We run crop-spraying crews and repair our own machines. We want a four-rotor spraying drone that folds for the drive between fields.

1. Volume: 2,000 a year.
2. It carries 10 L of liquid and one of our battery packs: 44.4 V, 12 cells, 16 Ah, 4.2 kg, 200 × 180 × 60 mm, with 8 mm contacts.
3. Without battery and liquid it weighs no more than 12 kg.
4. Hovering full, it draws about 3.3 kW and can stay up for 8 minutes. Full thrust is at least 1.8 times the full weight.
5. Folded, it fits a bay 800 × 800 mm and 700 mm high. Open, with rotors turning, it stays inside a 2 m square.
6. One person makes it ready to fly in two minutes without tools. Nothing swings loose on the road.
7. It sprays at least 3 L/min through the size 02, 110-degree flat-fan tips that we stock.
8. It is filled from a can through an opening of at least 80 mm, without opening the electronics.
9. Tank, pump and pipes stay 120 mm clear of the ground.
10. It lands full at 1.5 m/s without a permanent bend.
11. Electronics are protected to IP54. Everything outside lives with sun, mud and spray chemicals.
12. The pilot sees ahead, also at dusk. The drone senses obstacles in front and behind, and its height over the crop.
13. Our mechanics change a propeller, a motor or a spray nozzle at the field with hex keys and spanners. Damage to one arm must not scrap the frame.
14. Cost: a middle-priced working machine. Spares count as much as the purchase.

# The design

## What 10 litres asks of the rotors

Liquid and battery weigh 14.2 kg. I estimate the empty craft at 13.6 kg, so it flies at 27.8 kg, or 68 N per rotor.

The propellers are 762 mm across (2 × (35 + 346) mm). Their pitch is set for 66 N at 2,800 rpm and 140 N at 4,100 rpm. Full thrust is then 4 × 140 / 273 = 2.05 times the weight.

A 660 mm propeller would allow shorter arms. For the same thrust, ideal hover power grows as 1/diameter: 3.3 × 762/660 = 3.8 kW. That breaks the power limit.

| Per rotor | Needs | Has |
|---|---|---|
| Torque in hover | 2.4 N m (estimate) | 3 N m rated |
| Torque at 4,100 rpm | 2.4 × (4,100/2,800)² = 5.1 N m | 5.7 N m peak |
| Speed | 4,100 rpm | 100 rpm/V × 44.4 V = 4,440 rpm unloaded |

The motors drive directly, with no reducer. Top thrust falls as the battery sags. For 1.8 times the weight the rotors need 3,840 rpm under load; whether they reach it must be worked out from the resistance of windings, leads and battery.

## Getting 1.75 m into an 800 mm bay

The rotors stand 697 mm from the centre, 986 mm from their neighbours. That leaves 224 mm between discs and an open square of 1,748 mm.

| Choice | Alternative | Why it loses |
|---|---|---|
| Arms fold sideways round the body, 136° | Arms fold down | The spray rods would point inward, 166 mm above the ground, into the pump's hoses |
| Nozzles hang under the motors | Separate boom | One more structure to fold and repair |
| Battery on top of the tank | Battery 250 mm behind centre | 4.2 kg × 9.81 × 0.25 m = 10 N m of constant trim |
| Screwed sleeve locks the arm | Cross pin, 57 mm from the hinge | 0.1 mm of play there is 0.1 × 365/57 = 0.6 mm at the rotor |

All four arms fold the same way, each beside the next. A clip under every hinge catches the neighbour's motor mount. Its catch should let go at about 50 N.

## A hinge without play

The pivot stands 30 mm beside the tube's axis. Opened, the outer tube lies in a half-round cradle, which is also the stop. A fluted sleeve slides over both and takes five turns of 5 mm pitch. Its cone wedges on the cradle's tip and draws the tube into the trough. The cone runs on past the tip, so it can take up wear.

At 140 N the hinge carries 140 × 0.365 = 51 N m. Of the two tubes the inner one is worst off, at the holes of its outer root bolt: 140 N × 0.576 m over 1,190 mm³ gives 68 MPa, counting nothing of the seat round it. 6061-T6 yields at about 275 MPa. The holes' edges see about three times the stress, 200 MPa, so their fatigue life is still to be calculated. The cast roots of the cradle's trough and of the pivot's eye also carry this thrust, and still need a load test.

The cables pass 19.6 mm from the pin. Folding takes up 19.6 mm × 136° = 47 mm of them, which otherwise lies in the outer tube. On the tube's axis it would be 71 mm.

## Blades that swing

Each blade turns on a hollow 8 mm pin clamped between two hub plates. A disc spring nips the root between PTFE washers, so a folded blade stays put. At 4,400 rpm a blade of about 67 g, centred near 174 mm, pulls 2.5 kN. Over 125 mm² at the eye that is 20 MPa. The notch at the pin and the thrust's bending come on top; their sum needs setting against the fatigue strength of moist, warm PA6-GF30.

## Legs for a bad landing

While the rotors still carry the weight, the landing holds 27.8 × 1.5²/2 = 31 J, or 7.8 J a leg. Taken as a 427 mm cantilever, a 20 × 1.2 mm leg gives 8.6 N/mm sideways. Alone it would see 366 N and 156 N m, about 500 MPa, or 510 with the push along it. 7075-T6 yields near 500 MPa, so even that would stay bent, and 6061 far more.

So the boots on the skids' ends reach down as feet: 42 mm of soft EPDM, 40 Shore A, under the tube. At 765 N a foot is squeezed by 12.9 mm, against 328 N on average: 4.2 J. The leg then takes 765 × sin 19° = 249 N sideways, or 249²/(2 × 8,600) = 3.6 J. Together that is the 7.8 J, and the leg sees about 350 MPa. It stays near 400 MPa at most if the rotors stop before touchdown, or if the tank between the legs stiffens them. The cast sockets, which would come close to yield, are eased by over a quarter.

Where the ground grips, the legs can't spread and the skids bend instead: 790 N × 146 mm over 314 mm³ gives 370 MPa. The push then runs along the leg and meets the ground 52 × tan 19° = 18 mm from the foot's middle. The sole is 40 mm wide, so the foot doesn't roll over, and a screw into the skid keeps it upright. The bolt at the leg's top, where bending is worst, lies on its neutral axis.

## Tank, spray line and battery

The tank hangs between the legs on two brackets. Metal spacers keep the bolts' clamping force off the plastic. The filler stands behind the body, with a 90 mm opening. Liquid runs through pump, flowmeter, tee and two Y fittings to four nozzles. Four 02 tips pass 0.8 L/min each at 3 bar, so 3.9 L/min at 4.5 bar.

The tray leaves 182 mm between its foam pads for the 180 mm battery. Its screw slots point to the middle, because the tank's inserts scatter as it shrinks.

## How the pieces are made

Most arm pieces run at 8,000 a year, which pays for dies and moulds. Plates and tubes need drilling jigs at most.

| Pieces | Material | Process and what it asks |
|---|---|---|
| Body plates, deck | 6061-T6, 1.5 mm | Laser-cut; flat |
| Arm tubes, drop rods | 6061-T6 | Sawn, drilled in jigs |
| Legs, skids | 7075-T6 | Sawn, drilled in jigs |
| Root seats, motor mounts | 6061-T6 | Extruded, then milled and slit; one constant section |
| Battery tray, tank brackets | 5052-H32 | Laser-cut, bent |
| Hinge halves, leg sockets, controller case and lid, motor base, bell cap, hub plates | A380 | Die-cast with draft; fits are machined |
| Side shell, sleeves, clips, rungs, tees, straps, blades | PA6-GF30 | Injection moulded; even walls, draft |
| Canopy, camera pod | ASA | Injection moulded |
| Lamp caps | PC | Injection moulded |
| Tank | HDPE, 3 mm | Rotation-moulded; openings cut afterwards |
| Filler neck, cap | HDPE, PP | Moulded, threads turned |
| Rotor shaft, blade pin | 420, 303 stainless | Turned; the shaft is hardened and ground |
| Boots, grommets, cable seals | EPDM | Pressed and cured |
| Flat gaskets; body seal and battery pads | EPDM; foam | Die-cut |

Carbon arm tubes would save about 0.4 kg in all. I keep aluminium for the price of spares.

## Bought parts and current

Stators, windings, magnet rings, bearings, pump, flowmeter, radars, camera, lamps, flight controller, receivers and hose fittings are bought. Hover takes about 75 A; all rotors at peak take 242 A for seconds. The main plug carries 110 A steadily and 250 A at peak. The rotor feed has no fuse, since a blown one would drop the craft. The plug is the only isolator.

## Building and repairing

Seats, sockets, distribution board and shell go on the lower plate, then the leg ladders and the finished tank. Each arm is built and wired on the bench, pushed into its seat, clamped and plugged in. Top plate, avionics, canopy and balanced propellers follow.

A propeller comes off with four M3 screws, a motor with four M4 screws and one plug, a nozzle with one M3 screw and its push-in hose. An outer arm comes off at its pivot, but its leads must be drawn out of the inner tube with canopy and deck removed. That is the slow repair.

## Check against the brief

| Need | Verdict |
|---|---|
| 1 Volume | Met by the processes chosen |
| 2 Liquid, battery | Battery fits, 1 mm free each side; 10 L to be tested by filling |
| 3 Empty mass 12 kg | **Missed**: about 13.6 kg. Full, 27.8 kg is also over the 25 kg line in many flight rules, and so would be the 26.2 kg of a 12 kg craft. A question to you before release: do you accept this mass, or must I find the 1.6 kg, 0.4 kg of it by carbon tubes with dearer spares? |
| 4 Power, time, thrust | Thrust 2.05 times by calculation, if the loaded motors reach 4,100 rpm; 75 A × 44.4 V = 3.3 kW, with no margin; 80% of 16 Ah at 75 A gives 10 min. All to be tested |
| 5 Size | Met: folded 693 × 670 × 632 mm, from the feet to the top of the hub caps; open 1,748 mm |
| 6 Two minutes, nothing loose | No tools needed; time and clip force to be tested. The rotors can still turn on the road with their folded blades: a blade holder isn't in the model yet and must be added |
| 7 Spray rate | 3.9 L/min by calculation; to be tested |
| 8 Filling | Met with the arms open: 90 mm. Folded, an arm lies above the filler |
| 9 Clearance | Met: 141 mm under pump and elbow |
| 10 Landing | Met by calculation for a level landing: on their rubber feet the legs reach about 350 of 500 MPa, and about 400 if the rotors stop before touchdown. The sum for one foot landing first is missing. Feet, legs and sockets need a drop test with the full craft |
| 11 IP54, chemicals | To be tested. The side shell still needs a gasket against both plates. Oils swell EPDM and solvents crack PC, so seals and lamp caps must be checked against your spray chemicals |
| 12 Sight, sensing | Camera, two lamps, front, rear and height radars are fitted; their range is to be tested |
| 13 Repair | Met; an arm's wiring is slow |
| 14 Cost | Not costed; machine and spares must be priced before release |

The tank has no baffles, so sloshing at half fill also needs a flight test.

design.py (build123d, millimetres) builds the pieces and their assembly, and ends with product, the parts list, where each made piece names the folder of its shop programs. Part 1 of 4:

FILE: design.py
"""The nose points to -x."""
import math
from functools import cache

from build123d import *


# ---- Axes
ARM_Z = 522  # height of the arm tubes' axes
ARM_ANGLES = (-45, 45, 135, 225)  # rear left, rear right, front right, front left
HINGE_R, PIN_OFFSET, FOLD = 332, 30, 136
MOTOR_S = 365  # hinge to rotor
BLADE_PIVOT_R, BLADE_FOLD, BLADE_L = 35, 93, 346
TRACK, SKID_Z, LEG_LEAN = 540.5, 52, 19
LEAD_IN = 0.6  # chamfer at the mouth of a bore
INSIDE_R = 1.2  # where the walls of a moulding meet

# ---- Body
PLATE_T, EDGE_BREAK = 1.5, 0.4
SEAT_H, SEAT_W, SEAT_FROM, SEAT_L, SEAT_SLIT = 50, 46, 75, 66, 2
SEAT_ROWS, SEAT_V, ROOT_BOLTS = (82, 108, 134), 18, (95, 121)
SEAT_PINCH, SEAT_EAR_V, SEAT_EAR_Z = [(u, 26.2) for u in (86, 130)], 29.6, 6
FLOOR_Z, CEILING_Z = ARM_Z - SEAT_H / 2, ARM_Z + SEAT_H / 2
BELLY_Z, DECK_Z = FLOOR_Z - PLATE_T, CEILING_Z + PLATE_T
SHELL_HALF = [(-157, 56), (-82, 131), (0, 116.5), (91, 132.5), (172, 51)]
SHELL_WALL, SHELL_DRAFT, COLLAR_R, COLLAR_BORE, COLLAR_BLEND = 2.2, 3, 161, 43, 1
SHELL_SCREWS = [(-147, 36), (0, 106.5), (162, 32)]
GATE_U, GATE_W, GATE_ROOM = 156.7, 5, 0.5  # the shell's gates lie on the outer half of its rim, over the rear collars
VENT_PITCH, VENT_COUNT = 9, 5
CANOPY_HALF = [(-166, 52), (-83, 135), (0, 120), (92, 136), (176, 52)]
CANOPY_EDGE_Z, CANOPY_NOSE_Z, CANOPY_WALL, CANOPY_LEAN, NOSE_LEAN = 546, 523, 2.2, 12, 2
CANOPY_ROWS = [  # x, height of the valley, y and height of the ridge, of the shoulder and of the brim, height of the edge
    (-170, 558, 26, 558.4, 62, 558, 92, 557, 554), (-135, 573, 30, 574, 76, 572, 102, 569, 562),
    (-100, 588, 36, 590.5, 84, 586, 110, 573, 565), (-60, 598, 44, 602, 86, 597, 111, 570, 562),
    (-20, 602, 49, 607, 86, 601, 110, 566, 559), (20, 602, 51, 607, 84, 601, 108, 565, 558),
    (60, 598, 49, 602.5, 80, 597, 106, 566, 558), (100, 589, 44, 592, 74, 586, 100, 565, 557),
    (140, 575, 38, 576.5, 66, 573, 94, 562, 555), (186, 556, 32, 556.4, 60, 556, 90, 555, 553)]
RIB_HALF = [(-146, 46), (-74, 120), (0, 107), (84, 121), (161, 46)]  # sealing rib, with a screw at each outer corner
SEAL_T, SEAL_SQUEEZE = 3, 1
DECK_SCREW = (74, 20)
LEAD_HOLE, LOOM_HOLE, NOSE_HOLE_Z, NOSE_HOLE_D = (-8, -88), (20, 88), 538, 12
NOSE_LOOP_X, NOSE_LOOP_R, LOOP_PITCH = -124, 20, 5  # a spare turn in each of the camera's leads pays out as the canopy is lifted
BOARD_T, HUB_BOARD_W, HUB_BOARD_CORNER, STANDOFF_R, STANDOFF_H = 1.6, 100, 18, 43, 15
ARM_PLUG_R, XT60_PINS_R, XT60_PITCH, MAIN_PADS = 42, 44.5, 7.2, [(-5.5, -33.5), (5.5, -33.5)]
MODULE_SOCKET, CAMERA_SOCKET, PUMP_SOCKET, SIGNAL_SOCKET = (36, 10), (-36, 10), (11, 35), (-36, -10)
CAMERA_Z, CAMERA_W, CAMERA_H, CAMERA_DEPTH, LAMP_Y, CAMERA_SCREW_Y = 541, 100, 40, 26, 33, 16

# ---- Landing gear; lengths along a leg count from the skid's axis
LEG_D, LEG_WALL, LEG_BORE, FITTING_D = 20, 1.2, 20.1, 25
LEG_X = (SEAT_ROWS[1] - SEAT_V) / math.sqrt(2)  # the leg sockets share the root seats' screws
LEG_FROM, LEG_L, SKID_L, BOOT_L, BOOT_END = 12, 446, 480, 72, 5
BOOT_R, SOLE_HALF, SOLE_SPAN, BOOT_SCREW_T = 15, 20, (16, 44), 16.5  # the boots' feet stand on the ground, and take half of a hard landing
TEE_HALF, TEE_H, TEE_BOLT_T, TEE_SEAT, TEE_BLEND = 17, 38, 25, 12.8, 2
RUNG_T, PINCH_X, RUNG_W, RING_D = (94, 310), 44, 12, 25.4
HOSE_TIE_T, LEAD_TIE_T, TIE_REACH = 346, 376, 14.2
PLUG_T, PLUG_OUT, PLUG_FACE, PLUG_BACK, HOLDER_SCREW_Y = 393, 20.5, -25, 6, 16.5
LEG_TOP_T = (BELLY_Z - SKID_Z) / math.cos(math.radians(LEG_LEAN))
LEG_TOP_Y = TRACK / 2 - (BELLY_Z - SKID_Z) * math.tan(math.radians(LEG_LEAN))
SOCKET_T, SOCKET_DEPTH, SOCKET_BOLT_T = 5, 31, 441
SOCKET_SPREAD, SOCKET_ROW_Y = (SEAT_ROWS[2] - SEAT_ROWS[1]) / math.sqrt(2), (SEAT_ROWS[2] + SEAT_V) / math.sqrt(2)
SOCKET_SCREWS = [(SOCKET_SPREAD, SOCKET_ROW_Y), (-SOCKET_SPREAD, SOCKET_ROW_Y), (0, SOCKET_ROW_Y - SOCKET_SPREAD)]

# ---- Tank
TANK_WALL, TANK_EDGE_R = 3, 6
TANK_FACETS = [  # three points on each facet of one side
    [(-174, 0, 275), (-174, 45, 275), (-152, 110, 357)], [(-164.6, 127, 310), (-138, 157, 310), (-152, 110, 357)],
    [(-138, 157, 310), (130, 157, 310), (0, 138, 368)], [(130, 157, 310), (177, 126, 279), (136, 135, 368)],
    [(177, 126, 279), (177, 0, 279), (150, 0, 368)], [(177, 126, 279), (177, 0, 279), (172, 0, 205)],
    [(0, 0, 368), (50, 0, 368), (0, 50, 368)], [(-174, 0, 275), (-174, 45, 275), (-134, 0, 233)],
    [(-174, 45, 275), (-164.6, 127, 310), (-78, 66, 214)], [(-138, 157, 310), (130, 157, 310), (0, 60, 212)],
    [(-69, 0, 215), (-69, 50, 215), (-14, 0, 204)], [(-14, 0, 204), (-14, 50, 204), (172, 0, 204)]]
TRAY_Z, TRAY_FROM, TRAY_TO, TRAY_HALF = 343, -112, 118, 97
BATTERY_STRAPS = (-53, 59)
LEDGE_Z, TANK_BOLT_Y, BRACKET_T, BRACKET_TIP = 325, 137, 4, 7
TANK_SPACER_D, TANK_SPACER_L = 10, 20  # takes the bolt's clamping force off the plastic
SCALLOP_Z = LEDGE_Z - TANK_SPACER_L
FILLER_X, TOWER_R, TOWER_Z, CAP_RIM_Z = 248, 64, (238, 312, 351), 377
NECK_D, NECK_Z, NECK_PITCH, NECK_THREAD_L, FILLER_D, DRAIN_D = 100, 389, 3, 15, 96, 28
OUTLET_X, OUTLET_D, SUMP_Z, OUTLET_Z = 172, 36, 196, 181
PUMP_X, PUMP_Z, METER_AT = 33, 204, (100, 34)
FRONT_RADAR, HEIGHT_RADAR, REAR_RADAR = (-134, 0, 326), (-86, 0, 234), (224, 0, TOWER_Z[0])
INSERTS_UP = {"Tray": [(x, y, TRAY_Z) for x in (-92, 98) for y in (-72, 72)],
              "Front radar": [(FRONT_RADAR[0], y, FRONT_RADAR[2]) for y in (-20, 20)]}
INSERTS_DOWN = {"Pump": [(PUMP_X + x, y, PUMP_Z) for x in (-31, 31) for y in (-32, -2)],
                "Flowmeter": [(METER_AT[0] + x, METER_AT[1], PUMP_Z) for x in (-19, 19)],
                "Height radar": [(HEIGHT_RADAR[0], y, HEIGHT_RADAR[2]) for y in (-28, 28)],
                "Rear radar": [(REAR_RADAR[0], y, REAR_RADAR[2]) for y in (-18, 18)]}
TRAY_SLOT_L, UNIT_HOLE_D = 8.5, 5.5  # they take up the tank's shrinkage, +-2.7 across the tray and +-1.4 across the pump
TRAY_WASHER_T, UNIT_WASHER_T = 1, 0.8  # ISO 7093 and ISO 7089

# ---- Arm; lengths count from the hinge, heights from the tube's axis
ARM_D, INNER_WALL, OUTER_WALL = 40, 1.2, 1
ARM_BORE = ARM_D + 0.1  # of the clamps round the tubes
INNER_END, INNER_L, OUTER_FROM, OUTER_L = -3.5, 250, 10, 400
SOCKET_L, SOCKET_D, SOCKET_BORE, CRADLE_L, HINGE_GAP = 62, 46.4, ARM_D + 0.15, 57, 0.3
HINGE_BOLTS, HINGE_SIDE_SCREWS, HINGE_BOSS = (-34, -54), (-20, -45), 24
LUG_R, LUG_H, EAR_OUT, KNUCKLE_L, SPIGOT_D = 6.2, 14, 19.6, 55, 37.8
BUSH_FLANGE, FORK_PLAY, FORK_FLOOR, FORK_FLARE, CAST_STOCK = 1, 0.1, -23.6, 5, 0.3
EAR_IN = LUG_H + BUSH_FLANGE + FORK_PLAY / 2
COLLAR_RIBS, COLLAR_RIB_H = [(-3.8, -0.4), (6.2, 9.6)], 24.5
TROUGH_BLEND, LUG_BLEND, LUG_SLOPE, LUG_RELIEF = 8, 2.5, 18, 1.2  # roots of the cradle's trough and the knuckle's eye, which carry the rotor's thrust
PIVOT_D, PIVOT_L, SHIM_T, BUSH_D, KEY_D, KEY_L, KEY_PRESS, KEY_AT = 6, 40, 0.5, 8, 5, 45, 0.02, (36, -2.2)
THREAD_PITCH, THREAD_ROOT_R, THREAD_CREST_R, THREAD_FROM, THREAD_TURNS = 5, 23.5, 25.1, 17, 5
CONE_FROM, CONE_TIP_R, CONE_PRESS = 42, 21.5, 0.02  # the sleeve wedges on this cone, and draws the tube into the trough
SLEEVE_L, SLEEVE_D, SLEEVE_LOCKED, SLEEVE_PARKED, SLEEVE_RING_T, FLUTES = 64, 55, 12, 82, 57, 24
CLIP_S, CLIP_T, CLIP_HALF, LIP_L, LIP_GAP = 402, 4, 7.5, 11, 0.2
LEAF_FROM, LEAF_TO, LEAF_W, LEAF_T = -24, 22, 25, 3
CATCH_H, CATCH_RAMP = 2, 30  # the catch rises so far behind the edge of the mount's flat underside, and holds with this slope
HOSE_DROP, INNER_TIE_U, OUTER_TIE_S = 33, 205, 165
ARM_LEADS, BUSH_T, ROOT_BUSH_U = [(-7, -4, 4.2), (7, -4, 4.2), (7, 5, 2.6)], 6, 82  # across, up, diameter
LOOM_D, LOOM_V, LOOM_LEADS = 10, -10.4, [(-0.5, -2.15), (-0.5, 2.15), (2.6, 0)]  # the leads in their braided sleeve, on the pin's side of the bolts
WIRE_HOLE_X, WIRE_HOLE_D, WIRE_SEAL_TOP, WIRE_SEAL_FOOT = -148, 20, 21.15, 14  # from the rotor's axis, as all sizes of the pod
LAMP_LOOP_X, LAMP_LOOP_R = 0, 12  # a spare turn in the tip lamp's lead lets it be plugged in outside the tube

# ---- Motor pod
MOUNT_FROM, MOUNT_L, MOUNT_R, TABLE_Z, TABLE_T, TABLE_HALF = -48, 93, 22.5, 23, 3.5, 31
LUG_END, LUG_HALF, FOOT_Z, PINCH_XS, PINCH_Z = 27, 7, -34, (-36, 18), -26.2
BAND_FROM, BAND_PITCH, BAND_COUNT = -31, 25, 3
BAND_XS = [BAND_FROM + k * BAND_PITCH for k in range(BAND_COUNT)]
MOUNT_SCREW_XS, LAMP_SCREW_X = (-43, 7), 39  # their tips stand in holes of the tube, and set the rotor upright
BASE_SCREW, TONGUE_SCREW, TONGUE_T = (18, 26.5), (-25, 14), 2.5
CASE_FROM, CASE_TO, CASE_HALF, LID_Z, CASE_FLOOR_Z, NECK_TO, NECK_HALF, ROOF_TO = -172, -67, 22, 39, 23, -58, 14.5, -46.5
LID_GASKET_T, LID_SQUEEZE = 1.5, 0.35
CASE_RIM_Z = LID_Z - LID_GASKET_T + LID_SQUEEZE
PHASE_W, PHASE_H, PHASE_Z, SOCKET_FROM, PHASE_SEAL_XS, PHASE_SQUEEZE = 20, 8, 32.6, -70, (-66, -60), 0.25  # the motor's plug and its seal
STRAP_X, STRAP_Y, SKIRT_Z = -166, 24.5, 7
LID_SCREWS, LID_SEAT_Z = [(x, y) for x in (-166.4, -72.6) for y in (-16.4, 16.4)], 19.8
THERMAL_PAD, THERMAL_PAD_X, THERMAL_PAD_T, THERMAL_GAP = (34, 30), -104, 3, 2.5
ESC_FROM, ESC_L, ESC_W, ESC_Z, ESC_SCREWS = -161, 83, 36, 25, [(-157, 13.5), (-82, -13.5)]
ESC_TONGUE_X, ESC_TONGUE_HALF = -169, 11  # carries two of the four capacitors
ESC_SIGNAL_X, ESC_LAMP_X = WIRE_HOLE_X - 5.7, WIRE_HOLE_X + 5.7  # sockets under the board
ESC_FEED, ESC_PHASES = [(WIRE_HOLE_X, -4.5), (WIRE_HOLE_X, 4.5)], [(-84, -5.5), (-84, 0), (-84, 5.5)]
MOTOR_D, BELL_Z, STATOR_Z, STATOR_D, STATOR_H, POST_D = 90, 43.5, 48, 81, 20, 32
BEARING_PRESS = 0.01  # the bearings' seats lie so far under size, and the shaft half as far over
SHAFT_D, LOWER_BEARING_Z, UPPER_BEARING_Z, POST_TOP = 12, 27, 62, 70
RING_TOP, RING_BORE, BELL_VENTS, HUB_Z, HUB_SCREW_R = 73, 86.4, 12, 83, 15
RING_PRESS, VENT_Z, VENT_H, VENT_D, VENT_R = 0.06, 73.6, 3, 25, 51.8  # the vents are arcs of this diameter, centred so far out
BLADE_SEAT_Z, WASHER_T, ROOT_T, ROOT_R, ROOT_BOSS_R, NECK_T, HUB_TOP, STOP_D, STOP_OUT = 90, 1, 10.5, 12.5, 7, 5.8, 109.7, 7, 9
BLADE_PIN_D, BLADE_PIN_BORE, BLADE_PIN_PILOT, ROOT_BORE, BLADE_NUT_Z = 8, 5.1, 1.6, 8.1, 86.7
DISC_D, DISC_BORE, DISC_T, DISC_FITTED = 16, 8.2, 0.6, 0.8  # 1.05 high when free, so it presses with 310 N
BLADE_Z, BLADE_NECK_L = BLADE_SEAT_Z + WASHER_T + ROOT_T / 2, 40  # over this length the neck, a flat oval of 125 mm2, turns into the aerofoil
BLADE_ROWS = [  # from the pivot: leading edge, trailing edge, thickness, pitch angle, rise; pitched for 66 N at 2800 rpm and 140 N at 4100
    (0, 12.2, -12.2, NECK_T, 0, 0), (14, 12.4, -12.4, NECK_T, 0, 0), (27, 14.4, -13.6, NECK_T, 5, 0), (42, 20, -17, 5.6, 9, 0), (62, 30, -22.5, 5.3, 11.5, 0), (82, 34.5, -23.5, 4.8, 12.5, 0.2),
    (110, 33.5, -23, 4.5, 12.5, 0.5), (160, 29.5, -21.5, 4, 12, 1), (220, 25, -19.5, 3.4, 11, 1.6), (285, 20, -17.5, 2.8, 10, 2.3), (BLADE_L, 15.5, -15, 2.2, 9, 3)]
ROD_X, ROD_D, ROD_TOP, ROD_L, ROD_PORT_Z, ROD_SCREW = -9, 14, -58, 108, -113, (17, 10.5)
FLANGE_END, VALVE_Z, TIP_CAP_Z, HOSE_FORK_X = -96, -197, -216, -52
ROD_PORT_D, SPIGOT_TOP, NOZZLE_SCREW_Z = 7.5, -136, -160

ADD, CUT, KEEP = Mode.ADD, Mode.SUBTRACT, Mode.INTERSECT
UP, DOWN, SIDES = (0, 0, 1), (0, 0, -1), (-1, 1)
X, Y, BACK, NEAR = (1, 0, 0), (0, 1, 0), (-1, 0, 0), (0, -1, 0)


# ---- Sketches and features
def tan(degrees):
    return math.tan(math.radians(degrees))


def polar(r, degrees):
    return r * math.cos(math.radians(degrees)), r * math.sin(math.radians(degrees))


def both(half):
    """A whole outline, anticlockwise, from its +y half listed nose first."""
    return [(x, -y, *rest) for x, y, *rest in half] + half[::-1]


def four(x, y):
    return [(-x, -y), (x, -y), (x, y), (-x, y)]


def oblong(x0, x1, y0, y1):
    return [(x0, y0), (x1, y0), (x1, y1), (x0, y1)]


def inset(points, by):
    """An outline with its edges moved inward; by: one distance, or one for each edge."""
    flat = [Vector(*p[:2]) for p in points]
    edges = list(zip(flat, flat[1:] + flat[:1]))
    turn = math.copysign(1, sum(a.cross(b).Z for a, b in edges))
    normals = [Vector(0, 0, turn).cross(b - a).normalized() for a, b in edges]
    moves = by if isinstance(by, list) else [by] * len(flat)
    out = []
    for k, p in enumerate(flat):
        m, n, c, d = normals[k - 1], normals[k], moves[k - 1], moves[k]
        det = m.cross(n).Z
        out.append((p.X + (c * n.Y - d * m.Y) / det, p.Y + (d * m.X - c * n.X) / det, *points[k][2:]))
    return out


def outline(points, r=0):
    """A closed wire through corners (x, y) or (x, y, radius)."""
    flat, corners = [Vector(*p[:2]) for p in points], []
    for k, p in enumerate(flat):
        radius = points[k][2] if len(points[k]) > 2 else r
        a, b = (flat[k - 1] - p).normalized(), (flat[(k + 1) % len(flat)] - p).normalized()
        half = math.acos(a.dot(b)) / 2
        corners.append([p + a * radius / math.tan(half), p + (a + b).normalized() * radius * (1 / math.sin(half) - 1), p + b * radius / math.tan(half)] if radius else [p])
    edges = []
    for here, following in zip(corners, corners[1:] + corners[:1]):
        if len(here) > 1:
            edges.append(Edge.make_three_point_arc(*here))
        edges.append(Edge.make_line(here[-1], following[0]))
    return Wire(edges)


def blend(lower, z0, upper, z1, r=0, plane=Plane.XY, mode=ADD):
    """Straight walls from one outline to another."""
    return add(Solid.make_loft([plane.offset(z) * outline(points, r) for points, z in ((lower, z0), (upper, z1))], ruled=True), mode=mode)


def slab(points, z0, z1, draft=0, r=0, plane=Plane.XY, mode=ADD):
    """An outline extruded from z0 to z1, narrowing by the draft angle."""
    if draft:
        return blend(points, z0, inset(points, abs(z1 - z0) * tan(draft)), z1, r, plane, mode)
    return add(Solid.extrude(Face(plane.offset(z0) * outline(points, r)), plane.z_dir * (z1 - z0)), mode=mode)


def rod(a, b, d, draft=0, mode=ADD):
    """A round from a to b, narrowing by the draft angle."""
    way = Vector(b) - Vector(a)
    plane = Plane(a, z_dir=way)
    return add(Solid.make_cone(d / 2, d / 2 - way.length * tan(draft), way.length, plane) if draft else Solid.make_cylinder(d / 2, way.length, plane), mode=mode)


def posts(spots, z0, z1, d, draft=0, mode=ADD):
    with Locations(*[tuple(p[:2]) for p in spots]):
        rod((0, 0, z0), (0, 0, z1), d, draft, mode)


def holes(spots, z0, z1, d, draft=0):
    posts(spots, z0, z1, d, draft, CUT)


def turned(profile, axis=Axis.Z, mode=ADD):
    """Corners (radius, length along the axis) revolved."""
    across = Vector(0, 1, 0) if abs(axis.direction.X) > 0.9 else Vector(1, 0, 0)
    plane = Plane(axis.position, x_dir=across, z_dir=across.cross(axis.direction))
    return add(Solid.revolve(Face(plane * outline(profile)), 360, axis), mode=mode)


def tube(d, wall, z0, z1):
    turned([(d / 2 - wall, z0), (d / 2, z0), (d / 2, z1), (d / 2 - wall, z1)])


def drilled(d, mouth, end, axis=Axis.Z):
    """A blind bore with the drill's point."""
    turned([(0, mouth), (d / 2, mouth), (d / 2, end), (0, end + math.copysign(0.3 * d, end - mouth))], axis, CUT)


def lead_in(mouth, way, d, size=LEAD_IN):
    """The chamfer at the mouth of a bore that runs along way."""
    rod(mouth, Vector(mouth) + Vector(way) * 2 * size, d + 2 * size, 45, CUT)


def facing(point, way=UP):
    return Location(Plane(point, z_dir=way))


O = [(0, 0)]
SIDE_VIEW = Plane.XZ  # outlines in x and z, extruded along y
END_VIEW = Plane.YZ  # outlines in y and z, extruded along x
ARM_FRAMES = [Rot(0, 0, a) for a in ARM_ANGLES]


def on_arms(spots):
    """Points given along and across an arm, on all four arms."""
    return [tuple((f * Pos(u, v)).position)[:2] for f in ARM_FRAMES for u, v in spots]


def mirrored(spots):
    return [(x, s * y) for x, y in spots for s in SIDES]


CANOPY_SCREWS = mirrored([p for p in RIB_HALF if p[0]])
SOCKET_BOLTS = [(s * (LEG_X - SOCKET_SPREAD), t * SOCKET_ROW_Y) for s in SIDES for t in SIDES]
STANDOFFS = [polar(STANDOFF_R, a) for a in (0, 90, 180, 270)]
TANK_BOLTS = four(LEG_X, TANK_BOLT_Y)
CAMERA_SCREWS = [(s * CAMERA_SCREW_Y, 0) for s in SIDES]
NOSE = Location(Plane((CANOPY_HALF[0][0] + (CAMERA_Z - CANOPY_EDGE_Z) * tan(NOSE_LEAN), 0, CAMERA_Z), x_dir=(0, -1, 0), z_dir=(-1, 0, tan(NOSE_LEAN))))


# ---- Body
@cache
def make_lower_plate(as_cut=False):
    with BuildPart() as plate:
        slab(inset(both(SHELL_HALF), SEAT_H * tan(SHELL_DRAFT)), BELLY_Z, FLOOR_Z, r=5)
        if not as_cut:
            chamfer(plate.faces().sort_by(Axis.Z)[0].edges(), EDGE_BREAK)  # the craft is lifted by this edge
        holes(on_arms([(u, s * SEAT_V) for u in SEAT_ROWS for s in SIDES] + [(u, 0) for u in ROOT_BOLTS]) + SOCKET_BOLTS, BELLY_Z, FLOOR_Z, 4.5)
        holes(mirrored(SHELL_SCREWS) + STANDOFFS, BELLY_Z, FLOOR_Z, 3.4)
        holes([LEAD_HOLE], BELLY_Z, FLOOR_Z, 20)
        holes([LOOM_HOLE], BELLY_Z, FLOOR_Z, 20)
    return plate.part


@cache
def make_top_plate():
    with BuildPart() as plate:
        slab(both(SHELL_HALF), CEILING_Z, DECK_Z, r=5)
        slab([polar(68, 22.5 + 45 * k) for k in range(8)], CEILING_Z, DECK_Z, r=8, mode=CUT)  # the arm plugs are reached through here
        for start, end in ((-88, -132), (88, 114)):  # the compass stands behind the rear window
            slab([(start, -30), (end, -36), (end, 36), (start, 30)], CEILING_Z, DECK_Z, r=8, mode=CUT)
        holes(on_arms([(u, s * SEAT_V) for u in SEAT_ROWS[:2] for s in SIDES] + [(u, 0) for u in ROOT_BOLTS]), CEILING_Z, DECK_Z, 4.5)
        holes(CANOPY_SCREWS + four(*DECK_SCREW), CEILING_Z, DECK_Z, 4.2)
        with Locations(*ARM_FRAMES[:2]):  # notches clear what is left of the shell's gates
            slab(oblong(GATE_U - GATE_ROOM, COLLAR_R, -GATE_W, GATE_W), CEILING_Z, DECK_Z, r=1, mode=CUT)
    return plate.part


@cache
def make_avionics_deck():
    with BuildPart() as deck:
        slab(both([(-81, 26), (-35, 70), (35, 70), (81, 26)]), DECK_Z, DECK_Z + PLATE_T, r=5)
        holes(four(*DECK_SCREW), DECK_Z, DECK_Z + PLATE_T, 3.4)
        with BuildSketch(Plane.XY.offset(DECK_Z)):
            with GridLocations(100, 1, 2, 1):
                SlotOverall(44, 12, rotation=90)  # cable ways
            with GridLocations(1, 56, 1, 2):
                SlotOverall(50, 8)
        extrude(amount=PLATE_T, mode=CUT)
    return deck.part


@cache
def shell_body(wall=0.0):
    with BuildPart() as body:
        slab(inset(both(SHELL_HALF), wall), CEILING_Z, FLOOR_Z, SHELL_DRAFT, r=6 - wall)
    return body.part


NOSE_HOLE = Location(Plane((SHELL_HALF[0][0] + (CEILING_Z - NOSE_HOLE_Z) * tan(SHELL_DRAFT), 0, NOSE_HOLE_Z), x_dir=Y, z_dir=(1, 0, tan(SHELL_DRAFT))))  # z points into the body


@cache
def make_side_shell(as_moulded=False):
    with BuildPart() as shell:
        add(shell_body())
        with PolarLocations(0, 4, ARM_ANGLES[0]):
            rod((140, 0, ARM_Z), (COLLAR_R, 0, ARM_Z), 47.8, 1)
        fillet(shell.edges(Select.NEW), COLLAR_BLEND)
        add(shell_body(SHELL_WALL), mode=CUT)
        with PolarLocations(0, 4, ARM_ANGLES[0]):
            rod((COLLAR_R, 0, ARM_Z), (140, 0, ARM_Z), COLLAR_BORE, 0.6, CUT)
        for x, y in mirrored(SHELL_SCREWS):  # bosses, each tied to the wall
            posts([(x, y)], FLOOR_Z, FLOOR_Z + 9, 6.6, 1)
            with Locations(Location((x, y, 0), (0, 0, (0 if x > 0 else 180) if x else math.copysign(90, y)))):
                slab(oblong(2, 6.6, -0.9, 0.9), FLOOR_Z, FLOOR_Z + 8, 1)
        holes(mirrored(SHELL_SCREWS), FLOOR_Z, FLOOR_Z + 9, 2.4)
        with GridLocations(1, VENT_PITCH, 1, VENT_COUNT):
            slab(oblong(-160, -148, -2.2, 2.2), FLOOR_Z, FLOOR_Z + 18, 1, mode=CUT)
        if not as_moulded:
            with Locations(NOSE_HOLE):
                holes(O, -1, SHELL_WALL + 1, NOSE_HOLE_D)  # for the grommet of the camera's leads
    return shell.part


@cache
def make_root_seat(as_extruded=False):  # a slit clamp; the root bolts through it clock the tube
    with BuildPart() as seat:
        for s in SIDES:
            slab([(-SEAT_W / 2, s * SEAT_H / 2, 1), (SEAT_W / 2, s * SEAT_H / 2, 1), (SEAT_W / 2, s * 19, 1), (13, s * 19), (13, s * 15), (-13, s * 15), (-13, s * 19), (-SEAT_W / 2, s * 19, 1)],
                 SEAT_FROM, SEAT_FROM + SEAT_L, plane=END_VIEW)
        rod((SEAT_FROM, 0, 0), (SEAT_FROM + SEAT_L, 0, 0), 45)
        slab(oblong(18, SEAT_EAR_V, -SEAT_EAR_Z, SEAT_EAR_Z), SEAT_FROM, SEAT_FROM + SEAT_L, r=1, plane=END_VIEW)
        rod((SEAT_FROM, 0, 0), (SEAT_FROM + SEAT_L, 0, 0), ARM_BORE - 0.8 * as_extruded, mode=CUT)
        if not as_extruded:
            slab(oblong(SEAT_FROM, SEAT_FROM + SEAT_L, 15, SEAT_W), -SEAT_SLIT / 2, SEAT_SLIT / 2, mode=CUT)
            lead_in((SEAT_FROM + SEAT_L, 0, 0), BACK, ARM_BORE)
            holes([(u, s * SEAT_V) for u in SEAT_ROWS for s in SIDES], -SEAT_H / 2, -19, 4)
            holes([(u, s * SEAT_V) for u in SEAT_ROWS[:2] for s in SIDES], 19, SEAT_H / 2, 4)
            holes([(u, 0) for u in ROOT_BOLTS], -SEAT_H / 2, SEAT_H / 2, 4.2)
            holes(SEAT_PINCH, 0, SEAT_EAR_Z, 3.4)
            holes(SEAT_PINCH, -SEAT_EAR_Z, 0, 3)
    return seat.part


@cache
def make_root_grommet():
    with BuildPart() as grommet:
        turned([(19.55, -7), (21.2, -7), (21.6, 0), (23.5, 0), (23.5, 4, 1.5), (19.55, 4)])
    return grommet.part


@cache
def canopy_body(wall=0.0):
    """The canopy as a solid, or the room that lies a wall inside it."""
    sections = []
    for x, valley, ridge_y, ridge, shoulder_y, shoulder, brim_y, brim, edge in CANOPY_ROWS:
        half = [(ridge_y - 18, valley + 0.2), (ridge_y - 9, (valley + ridge) / 2), (ridge_y, ridge), ((ridge_y + shoulder_y) / 2, 0.6 * ridge + 0.4 * shoulder), (shoulder_y - 4, shoulder + 0.6),
                (shoulder_y + 4, 0.9 * shoulder + 0.1 * brim), (brim_y - 5, 0.14 * shoulder + 0.86 * brim), (brim_y + 4, brim), (brim_y + 20, 0.65 * brim + 0.35 * edge), (155, edge)]
        line = [Vector(x, y, z) for y, z in [(-y, z) for y, z in half[::-1]] + [(0, valley)] + half]
        line = [p + Vector(1, 0, 0).cross(line[max(k - 1, 0)] - line[min(k + 1, 20)]).normalized() * wall for k, p in enumerate(line)]
        steps = [0, 30, 40, 50, 66, 80, 89, 117, 127, 143, 168]
        top = Edge.make_spline(line, parameters=[-t for t in steps[:0:-1]] + steps)
        corners = [line[-1], Vector(x, 155, 500), Vector(x, -155, 500), line[0]]
        sections.append(Wire([top, *(Edge.make_line(p, q) for p, q in zip(corners, corners[1:]))]))
    leans = [CANOPY_LEAN] * 9 + [NOSE_LEAN]
    skirt = lambda z: inset(both(CANOPY_HALF), [wall + (z - CANOPY_EDGE_Z) * tan(a) for a in leans])
    with BuildPart() as body:
        add(Solid.make_loft(sections))
        blend(skirt(515), 515, skirt(612), 612, r=5 - wall, mode=KEEP)
        if wall:
            fillet(body.faces().sort_by(Axis.Z)[-1].edges(), INSIDE_R)
    return body.part


CANOPY_HEM = [(-200, CANOPY_NOSE_Z), (-163, CANOPY_NOSE_Z), (-128, CANOPY_EDGE_Z), (210, CANOPY_EDGE_Z), (210, 480), (-200, 480)]


@cache
def make_canopy(as_moulded=False):
    rib_z = DECK_Z + SEAL_T - SEAL_SQUEEZE
    with BuildPart() as fittings:  # sealing rib and screw wells
        slab(inset(both(RIB_HALF), -0.55), rib_z, 590, -0.55)
        slab(inset(both(RIB_HALF), 0.55), rib_z, 590, 0.55, mode=CUT)
        posts(CANOPY_SCREWS, DECK_Z, 590, 9.4, -1)
    with BuildPart() as room:
        add(canopy_body(CANOPY_WALL))
        add(fittings.part, mode=CUT)
    with BuildPart() as canopy:
        add(canopy_body())
        add(room.part, mode=CUT)
        slab(CANOPY_HEM, -160, 160, plane=SIDE_VIEW, mode=CUT)
        holes(CANOPY_SCREWS, DECK_Z + 2, 600, 6, -0.6)
        holes(CANOPY_SCREWS, DECK_Z, DECK_Z + 2, 3.4)
        if not as_moulded:
            with Locations(NOSE):
                holes(CAMERA_SCREWS, -3, 1, 3.2)
                holes(O, -3, 1, 9)
    return canopy.part


@cache
def make_body_seal():
    with BuildPart() as seal:
        slab(inset(both(RIB_HALF), -3.5), DECK_Z, DECK_Z + SEAL_T)
        slab(inset(both(RIB_HALF), 3.5), DECK_Z, DECK_Z + SEAL_T, mode=CUT)
        posts(CANOPY_SCREWS, DECK_Z, DECK_Z + SEAL_T, 16.4)
        holes(CANOPY_SCREWS, DECK_Z, DECK_Z + SEAL_T, 10)
    return seal.part


@cache
def camera_body(wall=0.0):
    """z points ahead."""
    w, h = CAMERA_W / 2 - wall, CAMERA_H / 2 - wall
    with BuildPart() as body:
        slab([(-w, -h, 17 - wall), (w, -h, 17 - wall), (w, h - 1, 17 - wall), (24, h - 1, 3), (19, h + 2, 3), (-19, h + 2, 3), (-24, h - 1, 3), (-w, h - 1, 17 - wall)], 0, CAMERA_DEPTH - wall, 2)
        if wall:
            fillet(body.faces().sort_by(Axis.Z)[-1].edges(), INSIDE_R)
        turned([(0, 10), (17 - wall, 10), (17 - wall, CAMERA_DEPTH - wall), (11 - wall / 2, CAMERA_DEPTH + 6 - wall), (0, CAMERA_DEPTH + 6 - wall)])
        fillet(body.faces().filter_by(Plane.XY).sort_by(Axis.Z)[-1].edges() if wall else body.faces().filter_by(Plane.XY).sort_by(Axis.Z)[-2].inner_wires()[0].edges(), INSIDE_R)  # the lens cone
    return body.part


@cache
def make_camera_pod():
    with BuildPart() as room:
        add(camera_body(2))
        holes(CAMERA_SCREWS, 0, CAMERA_DEPTH + 6, 5.6, -0.6)  # leaves the bosses
    with BuildPart() as pod:
        add(camera_body())
        add(room.part, mode=CUT)
        holes(CAMERA_SCREWS, 0, 10, 2.5, 0.6)
        holes([(s * LAMP_Y, 0) for s in SIDES], CAMERA_DEPTH - 2, CAMERA_DEPTH, 19)
        holes(O, CAMERA_DEPTH + 4, CAMERA_DEPTH + 6, 15)
    return pod.part


HUB_BOARD = both([(-HUB_BOARD_W / 2, HUB_BOARD_W / 2 - HUB_BOARD_CORNER), (HUB_BOARD_CORNER - HUB_BOARD_W / 2, HUB_BOARD_W / 2),
                  (HUB_BOARD_W / 2 - HUB_BOARD_CORNER, HUB_BOARD_W / 2), (HUB_BOARD_W / 2, HUB_BOARD_W / 2 - HUB_BOARD_CORNER)])


@cache
def make_distribution_board():
    with BuildPart() as board:
        slab(HUB_BOARD, 0, BOARD_T)
        holes(STANDOFFS, 0, BOARD_T, 3.2)
        holes(MAIN_PADS, 0, BOARD_T, 4.4)
        holes(on_arms(mirrored([(XT60_PINS_R, XT60_PITCH / 2)])), 0, BOARD_T, 2.7)
    return board.part


# ---- Landing gear: z along the leg, y toward the tank
@cache
def make_leg():
    with BuildPart() as leg:
        tube(LEG_D, LEG_WALL, LEG_FROM, LEG_FROM + LEG_L)
        rod((0, -LEG_D, TEE_BOLT_T), (0, LEG_D, TEE_BOLT_T), 3.2, mode=CUT)
        rod((-LEG_D, 0, SOCKET_BOLT_T), (LEG_D, 0, SOCKET_BOLT_T), 4.2, mode=CUT)
        for t in RUNG_T:
            rod((-LEG_D, 0, t), (LEG_D, 0, t), 2.3, mode=CUT)
    return leg.part


@cache
def make_skid():
    with BuildPart() as skid:
        rod((-SKID_L / 2, 0, 0), (SKID_L / 2, 0, 0), LEG_D)
        rod((-SKID_L / 2, 0, 0), (SKID_L / 2, 0, 0), LEG_D - 2 * LEG_WALL, mode=CUT)
        for s in SIDES:
            rod((s * LEG_X, -LEG_D, 0), (s * LEG_X, LEG_D, 0), 3.2, mode=CUT)
            end = s * (SKID_L / 2 - BOOT_SCREW_T)
            rod((end, 0, 0), (end, *polar(LEG_D, 90 + LEG_LEAN)), 2.3, mode=CUT)  # upright, though the ladder leans
    return skid.part


@cache
def make_boot():
    """z points to the skid's middle from the tube's end, x down to the sole. The rubber is soft, 40 Shore A."""
    groove = lambda z, r: [(r, z - 0.8), (r - 0.8, z - 0.4), (r - 0.8, z + 0.4), (r, z + 0.8)]
    with BuildPart() as boot:
        turned([(0, -BOOT_END), (13.5, -BOOT_END, 4), (BOOT_R, 6), *groove(9, BOOT_R), *groove(24, BOOT_R), (BOOT_R, 28), (12.4, BOOT_L - BOOT_END - 12), (12.2, BOOT_L - BOOT_END - 8, 1),
                (LEG_D / 2 + 0.6, BOOT_L - BOOT_END - 6), (0, BOOT_L - BOOT_END - 6)])
        blend(oblong(-12, 12, *SOLE_SPAN), 0, oblong(-SOLE_HALF, SOLE_HALF, *SOLE_SPAN), SKID_Z, 5, END_VIEW)  # foot
        rod((0, 0, 0), (0, 0, BOOT_L), LEG_D - 0.4, mode=CUT)
        rod((0, 0, BOOT_SCREW_T), (-LEG_D, 0, BOOT_SCREW_T), 3, mode=CUT)  # a screw into the skid keeps the foot upright
    return boot.part


@cache
def make_skid_tee(as_moulded=False):
    with BuildPart() as tee:
        rod((-TEE_HALF, 0, 0), (TEE_HALF, 0, 0), FITTING_D)
        rod((0, 0, 0), (0, 0, TEE_H), FITTING_D - 0.2)
        fillet(tee.edges(Select.NEW), TEE_BLEND)
        for z in (0, TEE_BOLT_T):
            for s in SIDES:
                rod((0, 0, z), (0, s * TEE_SEAT, z), 9, 2)
        rod((0, 0, LEG_FROM), (0, 0, TEE_H), LEG_BORE, -0.55, CUT)
        lead_in((0, 0, TEE_H), DOWN, LEG_BORE + 0.5)
        rod((TEE_HALF, 0, 0), (-TEE_HALF, 0, 0), LEG_BORE - 0.2 * as_moulded, 0.6 * as_moulded, CUT)
        if not as_moulded:
            for s in SIDES:
                lead_in((s * TEE_HALF, 0, 0), (-s, 0, 0), LEG_BORE)
            for z in (0, TEE_BOLT_T):
                rod((0, -TEE_SEAT, z), (0, TEE_SEAT, z), 3.2, mode=CUT)
    return tee.part


def leg_ring(x, half):
    for s in SIDES:
        rod((x, 0, 0), (x, 0, s * half), RING_D, 1)


def leg_bore(x, half, as_moulded):
    for s in SIDES:
        rod((x, 0, 0), (x, 0, s * half), LEG_BORE - 0.8 * as_moulded, -0.8 * as_moulded, CUT)
        lead_in((x, 0, s * half), (0, 0, -s), LEG_BORE)


@cache
def make_rung(as_moulded=False):
    with BuildPart() as pocket:
        slab(oblong(-11, 11, -3.8, 3.8), 8.5, 1.1, 1, r=1.5)
        fillet(pocket.faces().sort_by(Axis.Z)[0].edges(), INSIDE_R)
        mirror(about=Plane.XY)
    with BuildPart() as rung:
        for s in SIDES:
            leg_ring(s * LEG_X, 12)
            slab(oblong(-LEG_X, LEG_X, -RUNG_W / 2, RUNG_W / 2), 0, s * 8.5, 0.6)
        fillet([e for e in rung.edges() if all(abs(p.X) > PINCH_X and 5 < abs(p.Y) < 7 for p in (e @ 0, e @ 0.5, e @ 1))], INSIDE_R)  # where the bar's sides meet the rings
        with GridLocations(24, 1, 3, 1):
            add(pocket.part, mode=CUT)
        for s in SIDES:
            leg_bore(s * LEG_X, 12, as_moulded)
            for end in SIDES:
                slab(oblong(s * 37.5, s * LEG_X, -2.2, 2.2), end * 12, 0, 0.6, r=INSIDE_R, mode=CUT)  # slit of the clamp
            if not as_moulded:
                rod((s * PINCH_X, -RUNG_W, 0), (s * PINCH_X, RUNG_W, 0), 4.2, mode=CUT)
                rod((s * LEG_X, 0, 0), (s * (LEG_X + RING_D), 0, 0), 3, mode=CUT)  # a screw into the leg carries the tank, whatever the clamp holds
    return rung.part


@cache
def plug_pocket():
    with BuildPart() as pocket:
        slab(oblong(-PLUG_OUT - 6.5, -PLUG_OUT + 6.5, -17.5, 17.5), PLUG_FACE, PLUG_BACK, 0.6, r=2, plane=END_VIEW)
    return pocket.part


@cache
def make_plug_holder(as_moulded=False):
    with BuildPart() as holder:
        leg_ring(0, 20.5)
        for s in SIDES:
            slab(oblong(PLUG_FACE, PLUG_BACK, -PLUG_OUT - 9.5, -PLUG_OUT + 10), 0, s * 20.5, 1, r=2)
            slab(oblong(-4.5, 4.5, 8, 21), 0, s * 7, 0.6)  # ears of the clamp
        leg_bore(0, 20.5, as_moulded)
        for s in SIDES:
            slab(oblong(-1.4, 1.4, 0, 23), s * 20.5, 0, 0.6, mode=CUT)
        add(plug_pocket(), mode=CUT)
        if not as_moulded:
            rod((-6, HOLDER_SCREW_Y, 0), (6, HOLDER_SCREW_Y, 0), 3.2, mode=CUT)
    return holder.part


SOCKET_FACE = Plane((0, 0, LEG_TOP_T), x_dir=(1, 0, 0), z_dir=(0, -tan(LEG_LEAN), 1))  # the belly, seen from a leg


@cache
def make_leg_socket(as_cast=False):
    mouth = LEG_FROM + LEG_L - SOCKET_DEPTH
    flange = [(-24, -2), (-12, -14), (12, -14), (24, -2), (24, 14), (4, 35), (-4, 35), (-24, 14)]
    sunk = [(x, y - SOCKET_T * tan(LEG_LEAN)) for x, y in inset(flange, 0.3)]
    with BuildPart() as socket:
        rod((0, 0, LEG_TOP_T + 6), (0, 0, mouth), 26.6, 1)
        slab(oblong(-13.6, 13.6, -4.5, 4.5), LEG_TOP_T + 6, mouth + 4, 0.9)  # seats of the cross bolt
        slab(oblong(-40, 40, -40, 40), 0, 30, plane=SOCKET_FACE, mode=CUT)
        blend(flange, 0, sunk, -SOCKET_T, r=4, plane=SOCKET_FACE)
        rod((0, 0, mouth), (0, 0, LEG_FROM + LEG_L), LEG_BORE - 0.6, 1.5, CUT)
        lead_in((0, 0, mouth), UP, LEG_BORE)
        rod((0, 0, LEG_FROM + LEG_L), (0, 0, LEG_TOP_T + 6), 16.6, 3, CUT)
        if not as_cast:
            drilled(LEG_BORE, mouth, LEG_FROM + LEG_L)
            rod((-15, 0, SOCKET_BOLT_T), (15, 0, SOCKET_BOLT_T), 4.2, mode=CUT)
            with Locations(Location(SOCKET_FACE)):
                holes([(x, LEG_TOP_Y - y) for x, y in SOCKET_SCREWS], -SOCKET_T, 0, 4.5)
    return socket.part


LADDER = Pos(0, -TRACK / 2, SKID_Z) * Rot(-LEG_LEAN, 0, 0)
RUNG_FACE = (LADDER * Pos(0, RUNG_W / 2, RUNG_T[1])).position
BRACKET_HEEL = RUNG_FACE.Y - (RUNG_FACE.Z - LEDGE_Z) * tan(LEG_LEAN)  # where the outer faces would meet
BRACKET_WEB = (RUNG_FACE.Z - LEDGE_Z) / math.cos(math.radians(LEG_LEAN))  # heel to the screws
BRACKET_PLAN = [(-50, -175), (50, -175), (50, -149), (73, -149, 4), (73, -128, 4), (-73, -128, 4), (-73, -149, 4), (-50, -149)]


@cache
def make_tank_bracket():
    along, across = Vector(*polar(1, 90 - LEG_LEAN)), Vector(*polar(1, -LEG_LEAN))
    heel = Vector(BRACKET_HEEL, LEDGE_Z)
    tip = heel + along * (BRACKET_WEB + BRACKET_TIP)
    inner = heel + Vector(BRACKET_T / tan(45 - LEG_LEAN / 2), BRACKET_T)
    with BuildPart() as bracket:
        slab([(heel.X, heel.Y, 2 * BRACKET_T), (-120, LEDGE_Z), (-120, inner.Y), (inner.X, inner.Y, BRACKET_T), tuple(tip + across * BRACKET_T)[:2], (tip.X, tip.Y)], -80, 80, plane=END_VIEW)
        slab(BRACKET_PLAN, LEDGE_Z, LEDGE_Z + 40, mode=KEEP)
        holes(TANK_BOLTS[:2], LEDGE_Z, LEDGE_Z + BRACKET_T, 5.5)
        with Locations(LADDER):
            for s in SIDES:
                rod((s * PINCH_X, 0, RUNG_T[1]), (s * PINCH_X, RUNG_W, RUNG_T[1]), 4.5, mode=CUT)
    return bracket.part


# ---- Tank
RADAR_HALF, RADAR_POCKET = 36, [(-200, 243), (-164, 243), (-144, FRONT_RADAR[2]), (-124, FRONT_RADAR[2]), (-122, 380), (-200, 380)]


@cache
def tank_body():
    """The tank as a solid."""
    hull = Solid.make_box(500, 400, 300, Plane((-250, -200, 150)))
    for facet in TANK_FACETS:
        for s in SIDES:
            a, b, c = (Vector(x, s * y, z) for x, y, z in facet)
            out = (b - a).cross(c - a).normalized()
            out *= math.copysign(1, out.dot(a - Vector(0, 0, 300)))
            if s > 0 or abs(out.Y) > 0.01:
                hull = hull.split(Plane(a - out * TANK_EDGE_R, z_dir=out), keep=Keep.BOTTOM)
    nose = lambda x, z: Plane.XY.offset(z) * outline([(110, -TOWER_R), (x + TOWER_R, -TOWER_R, TOWER_R - 1), (x + TOWER_R, TOWER_R, TOWER_R - 1), (110, TOWER_R)])
    with BuildPart() as body:
        add(hull.solid().offset_3d(None, TANK_EDGE_R, kind=Kind.ARC))
        add(Solid.make_loft([nose(x, z) for x, z in zip((185, FILLER_X, FILLER_X), TOWER_Z)], ruled=True))  # filler tower
        slab(oblong(140, 211, -43, 43), 250, SUMP_Z, 3, r=12)  # sump
        slab([(-200, 357), (-102, 357), (-80, 381), (-200, 381)], -170, 170, plane=SIDE_VIEW, mode=CUT)  # front deck
        slab(oblong(TRAY_FROM, TRAY_TO, -TRAY_HALF, TRAY_HALF), TRAY_Z, 380, -2, r=5, mode=CUT)
        slab(oblong(-200, -100, 0.5 - TRAY_HALF, TRAY_HALF - 0.5), 350, 380, -2, mode=CUT)
        slab(oblong(-200, -100, -54, 54), TRAY_Z, 380, -8, mode=CUT)
        for x in BATTERY_STRAPS:  # the straps pass under the tray
            slab(oblong(x - 18, x + 18, -86, 86), TRAY_Z, TRAY_Z - 2.5, 20, r=6, mode=CUT)
        slab(RADAR_POCKET, -RADAR_HALF, RADAR_HALF, plane=SIDE_VIEW, mode=CUT)
        slab(oblong(-170, -52, -47, 47), HEIGHT_RADAR[2], 190, -2, r=5, mode=CUT)
        for s in SIDES:
            slab(oblong(-82, 82, s * 124, s * 190), LEDGE_Z, 380, -3, r=6, mode=CUT)  # room for the upper rung
            slab(oblong(-112, 122, s * 147, s * 190), LEDGE_Z + 4, 380, -16, r=3, mode=CUT)
            with Locations(Location((14, s * 121, 247), (-s * 44.5, 0, 0))):  # groove for the hoses
                turned([(0, -90), (28, -90), (28, 62, 27), (0, 62)], mode=CUT)
        holes(TANK_BOLTS, SCALLOP_Z, 250, 24, -2)
        holes(TANK_BOLTS, SCALLOP_Z - 5, LEDGE_Z + 5, TANK_SPACER_D + 0.5)
        for way, inserts in ((DOWN, INSERTS_UP), (UP, INSERTS_DOWN)):
            with Locations(*[facing(p, way) for spots in inserts.values() for p in spots]):
                turned([(0, -1), (2.5, -1), (2.5, 10, 2), (0, 10)], mode=CUT)
    return body.part


@cache
def make_tank(as_moulded=False):
    with BuildPart() as tank:
        add(tank_body())
        add(tank_body().solid().offset_3d(None, -TANK_WALL, kind=Kind.ARC), mode=CUT)
        if not as_moulded:
            holes([(FILLER_X, 0)], TOWER_Z[2] - 5, TOWER_Z[2], FILLER_D)
            holes([(OUTLET_X, 0)], SUMP_Z, SUMP_Z + 5, DRAIN_D)
    return tank.part


NECK_FOOT = TOWER_Z[2] + 3.5


@cache
def make_filler_neck(as_moulded=False):  # spin-welded into the tank
    r, z, stock = NECK_D / 2, TOWER_Z[2], 0.3 * as_moulded
    with BuildPart() as neck:
        turned([(45.8, z - TANK_WALL), (FILLER_D / 2 - 0.1, z - TANK_WALL), (FILLER_D / 2 - 0.02, z), (56, z), (55.9, NECK_FOOT), (r + 2.2 * stock, NECK_FOOT),
                *([(r + stock, NECK_Z)] if as_moulded else [(r, NECK_Z - 1.5), (r - 1.5, NECK_Z)]), (45.3, NECK_Z)])
    return neck.part


GASKET_T, CAP_WINDOW = 2, oblong(-13, 13, 359, 362)
CAP_SEAT, CAP_FOOT, CAP_RELIEF = NECK_Z + 0.8 * GASKET_T, 356, (NECK_D + 0.4, NECK_Z - 4.8, NECK_Z + 0.2)

@cache
def make_filler_cap(as_moulded=False):
    r, start, (relief, low, high) = NECK_D / 2, NECK_Z - NECK_THREAD_L, CAP_RELIEF
    bore = [(r - 1.8, start)] if as_moulded else [(r - 2, high), (relief / 2, high), (relief / 2, low), (r, low), (r, start)]
    grip = [polar(r, 45 * k + a) for k in range(8) for r, a in ((59.5, -13), (59.5, 13), (57.4, 17), (57.4, 28))]
    with BuildPart() as cap:
        slab(grip, CAP_RIM_Z, CAP_SEAT + 2.6, 2)
        holes(O, CAP_RIM_Z, CAP_SEAT, 110.4, 1.5)
        turned([(r + 0.5, CAP_FOOT), (r + 2.4, CAP_FOOT), (r + 2.8, CAP_SEAT), (r - 2, CAP_SEAT), *bore, (r + 0.3, start)])
        turned([(0, CAP_SEAT), (46, CAP_SEAT), (46, CAP_SEAT + 2.6), (40, CAP_SEAT + 5), (15, CAP_SEAT + 6), (14, CAP_SEAT + 9), (0, CAP_SEAT + 9)])
        with PolarLocations(0, 4, 45):
            slab(oblong(13, 52, -1.1, 1.1), CAP_SEAT + 2, CAP_SEAT + 7, 2)
        turned([(0, CAP_SEAT), (43.5, CAP_SEAT), (39, CAP_SEAT + 2.5), (12.6, CAP_SEAT + 3.5), (11.8, CAP_SEAT + 6.5), (0, CAP_SEAT + 6.5)], mode=CUT)
        holes(O, CAP_SEAT, CAP_SEAT + 10, 6)
        slab(CAP_WINDOW, -60, 60, r=1.4, plane=SIDE_VIEW, mode=CUT)
    return cap.part


@cache
def make_cap_gasket():
    with BuildPart() as gasket:
        tube(NECK_D - 3.8, 4.6, 0, GASKET_T)
    return gasket.part


PAD_L, PAD_H, PAD_T, FLANGE_H, FLOOR_PAD_PITCH = 180, 18, 4, 23, 55  # three pads on the floor keep the battery off the screws' heads
TRAY_PLAN = oblong(TRAY_FROM + 3, TRAY_TO - 4.5, 4.5 - TRAY_HALF, TRAY_HALF - 4.5)
FLANGES = [Pos(x, y, TRAY_Z) * Rot(0, 0, a) for x, y, a in ((3, TRAY_HALF - 0.5, 0), (3, 0.5 - TRAY_HALF, 180), (TRAY_TO - 0.5, 0, -90))]  # y points outward from the heel


@cache
def make_battery_tray(flanges=True):
    t = PLATE_T
    with BuildPart() as tray:
        slab(TRAY_PLAN, TRAY_Z, TRAY_Z + t, r=2)
        if flanges:
            with Locations(*FLANGES):
                slab([(-5, 0), (0, 0, 2 * t), (0, FLANGE_H), (-t, FLANGE_H), (-t, t, t), (-5, t)], -PAD_L / 2, PAD_L / 2, plane=END_VIEW)
        with BuildSketch(Plane.XY.offset(TRAY_Z)):
            for x, y, _ in INSERTS_UP["Tray"]:
                with Locations((x, y)):
                    SlotOverall(TRAY_SLOT_L, UNIT_HOLE_D, rotation=math.degrees(math.atan2(y, x)))  # toward the middle, as the tank shrinks
            for s in SIDES:
                with Locations((3, s * 38)), GridLocations(18, 1, 9, 1):
                    SlotOverall(60, 6, rotation=s * 60)
                with Locations(*[(x, s * 79) for x in BATTERY_STRAPS]):
                    SlotOverall(32, 4)  # for the battery's straps
        extrude(amount=PLATE_T, mode=CUT)
    return tray.part


@cache
def make_battery_pad():
    with BuildPart() as pad:
        slab(oblong(-PAD_L / 2, PAD_L / 2, 0, PAD_H), 0, PAD_T, r=2)
    return pad.part


# ---- Arm: x outward from the hinge, the pin on the -y side
PIN = [(0, -PIN_OFFSET)]


@cache
def make_inner_tube():
    with BuildPart() as arm:
        rod((INNER_END - INNER_L, 0, 0), (INNER_END, 0, 0), ARM_D)
        rod((INNER_END - INNER_L, 0, 0), (INNER_END, 0, 0), ARM_D - 2 * INNER_WALL, mode=CUT)
        holes([(u - HINGE_R, 0) for u in ROOT_BOLTS] + [(x, 0) for x in HINGE_BOLTS], -ARM_D, ARM_D, 4.2)
        for x in HINGE_SIDE_SCREWS:
            rod((x, -ARM_D, 0), (x, ARM_D, 0), 3.2, mode=CUT)
    return arm.part


@cache
def make_outer_tube():
    with BuildPart() as arm:
        rod((OUTER_FROM, 0, 0), (OUTER_FROM + OUTER_L, 0, 0), ARM_D)
        rod((OUTER_FROM, 0, 0), (OUTER_FROM + OUTER_L, 0, 0), ARM_D - 2 * OUTER_WALL, mode=CUT)
        holes([KEY_AT], -ARM_D, ARM_D, KEY_D + 0.1)
        holes([(MOTOR_S + WIRE_HOLE_X, 0)], 0, ARM_D, WIRE_HOLE_D)  # passes the arm plug
        for x in (*MOUNT_SCREW_XS, LAMP_SCREW_X):
            rod((MOTOR_S + x, -ARM_D, 0), (MOTOR_S + x, ARM_D, 0), 3.1, mode=CUT)
    return arm.part


def thread_turn(x, r0, r1, w0, w1, turns):
    """Part of a right-hand trapezoidal thread that starts underneath at x and runs round by +y."""
    path = Edge.make_helix(THREAD_PITCH, THREAD_PITCH * turns, r0)
    section = Face(SIDE_VIEW * outline([(r0, -w0 / 2), (r1, -w1 / 2), (r1, w1 / 2), (r0, w0 / 2)]))
    return Location(Plane((x, 0, 0), x_dir=(0, 0, -1), z_dir=(1, 0, 0))) * Solid.sweep(section, Wire([path]), is_frenet=True)


TROUGH_D, COLLAR_BORE_D, COLLAR_PARTING = ARM_D + 0.05, 34, -1.8
EAR_CAST = LUG_H + 2 * CAST_STOCK


def cone_r(x):
    return THREAD_ROOT_R + (CONE_TIP_R - THREAD_ROOT_R) * (x - CONE_FROM) / (CRADLE_L - CONE_FROM)


@cache
def fork_gap():
    """The room between the cradle's ears, as cast."""
    with BuildPart() as gap:
        slab(oblong(-28, 10, 0.1 - EAR_CAST, EAR_CAST - 0.1), 9, 70, -0.55, plane=SIDE_VIEW)
    return gap.part


@cache
def trough_side():
    """The room on the trough's open side, where its edges sweep into the socket."""
    heel = -TROUGH_BLEND - 0.5
    with BuildPart() as room:
        slab([(-10, heel), (-HINGE_GAP, heel), (-HINGE_GAP, 0, TROUGH_BLEND), (90, 1), (90, -40), (-10, -40)], -40, 40)
    return room.part


@cache
def make_hinge_cradle(as_cast=False):
    ear = [(-26, -10), (-24, -19), (-7.5, -PIN_OFFSET - 7.5, 8), (7.5, -PIN_OFFSET - 7.5, 7), (7.5, -24, 3), (-HINGE_GAP - 0.5, -17), (-HINGE_GAP - 0.5, -10)]
    with BuildPart() as ears:
        for s in SIDES:
            slab(ear, s * LUG_H, s * EAR_OUT, 1)
        add(fork_gap(), mode=CUT)
    with BuildPart() as half_shell:
        turned([(0, -2), (THREAD_ROOT_R, -2), (THREAD_ROOT_R, CONE_FROM), (CONE_TIP_R, CRADLE_L), (0, CRADLE_L)], Axis.X)
        for k in range(THREAD_TURNS):
            add(Rot(-5, 0, 0) * thread_turn(THREAD_FROM + (k - 5 / 360) * THREAD_PITCH, THREAD_ROOT_R - 0.4, THREAD_CREST_R, 2.9, 1.7, 0.53))
        for s in SIDES:
            for rib in COLLAR_RIBS:
                slab(oblong(*rib, -5, 27), 0, s * COLLAR_RIB_H, 0.6)
            slab(oblong(COLLAR_RIBS[0][0], COLLAR_RIBS[1][1], -TROUGH_BLEND - 1, TROUGH_BLEND), 0, s * COLLAR_RIB_H, 0.6)  # joins the ribs along the trough's edge
        add(trough_side(), mode=CUT)
    with BuildPart() as cradle:
        rod((-SOCKET_L, 0, 0), (-HINGE_GAP, 0, 0), SOCKET_D)
        with Locations((-HINGE_GAP, -SOCKET_D / 2)):
            slab([polar(LUG_RELIEF, 90 * k) for k in range(4)], -LUG_H, LUG_H, mode=CUT)  # a chamfer clears the root of the knuckle's eye
        add([half_shell.part, ears.part])
        for s in SIDES:
            posts([(x, 0) for x in HINGE_BOLTS], s * 18, s * HINGE_BOSS, 11, 3)
        posts([(sum(HINGE_BOLTS) / 2, 0)], 18, HINGE_BOSS + 1.5, 8, 3)  # boss between the bolts' seats
        rod((CRADLE_L, 0, 0), (-HINGE_GAP, 0, 0), TROUGH_D - CAST_STOCK * as_cast, 0.55 * as_cast, CUT)
        rod((INNER_END, 0, 0), (-SOCKET_L, 0, 0), SOCKET_BORE - 1.4 * as_cast, -0.52 * as_cast, CUT)
        lead_in((-SOCKET_L, 0, 0), X, SOCKET_BORE)
        turned([(0, INNER_END), (COLLAR_BORE_D / 2 + 0.8, INNER_END), (COLLAR_BORE_D / 2, COLLAR_PARTING), (COLLAR_BORE_D / 2 + 1.5, -HINGE_GAP), (0, -HINGE_GAP)], Axis.X, CUT)  # no edge for the loom to chafe on
        if not as_cast:
            slab(both([(-40, EAR_IN), (FORK_FLARE, EAR_IN), (FORK_FLARE + 6, EAR_IN + 6 * tan(15))]), -FORK_FLOOR, 45, plane=SIDE_VIEW, mode=CUT)  # milled, and flared for the bushes to enter
            holes(PIN, -25, 25, PIVOT_D + 0.02)
            lead_in((*PIN[0], EAR_OUT), DOWN, PIVOT_D, 0.4)
            holes([(x, 0) for x in HINGE_BOLTS], -25, 25, 4.2)
            for x in HINGE_SIDE_SCREWS:
                rod((x, -25, 0), (x, 25, 0), 3, mode=CUT)
    return cradle.part
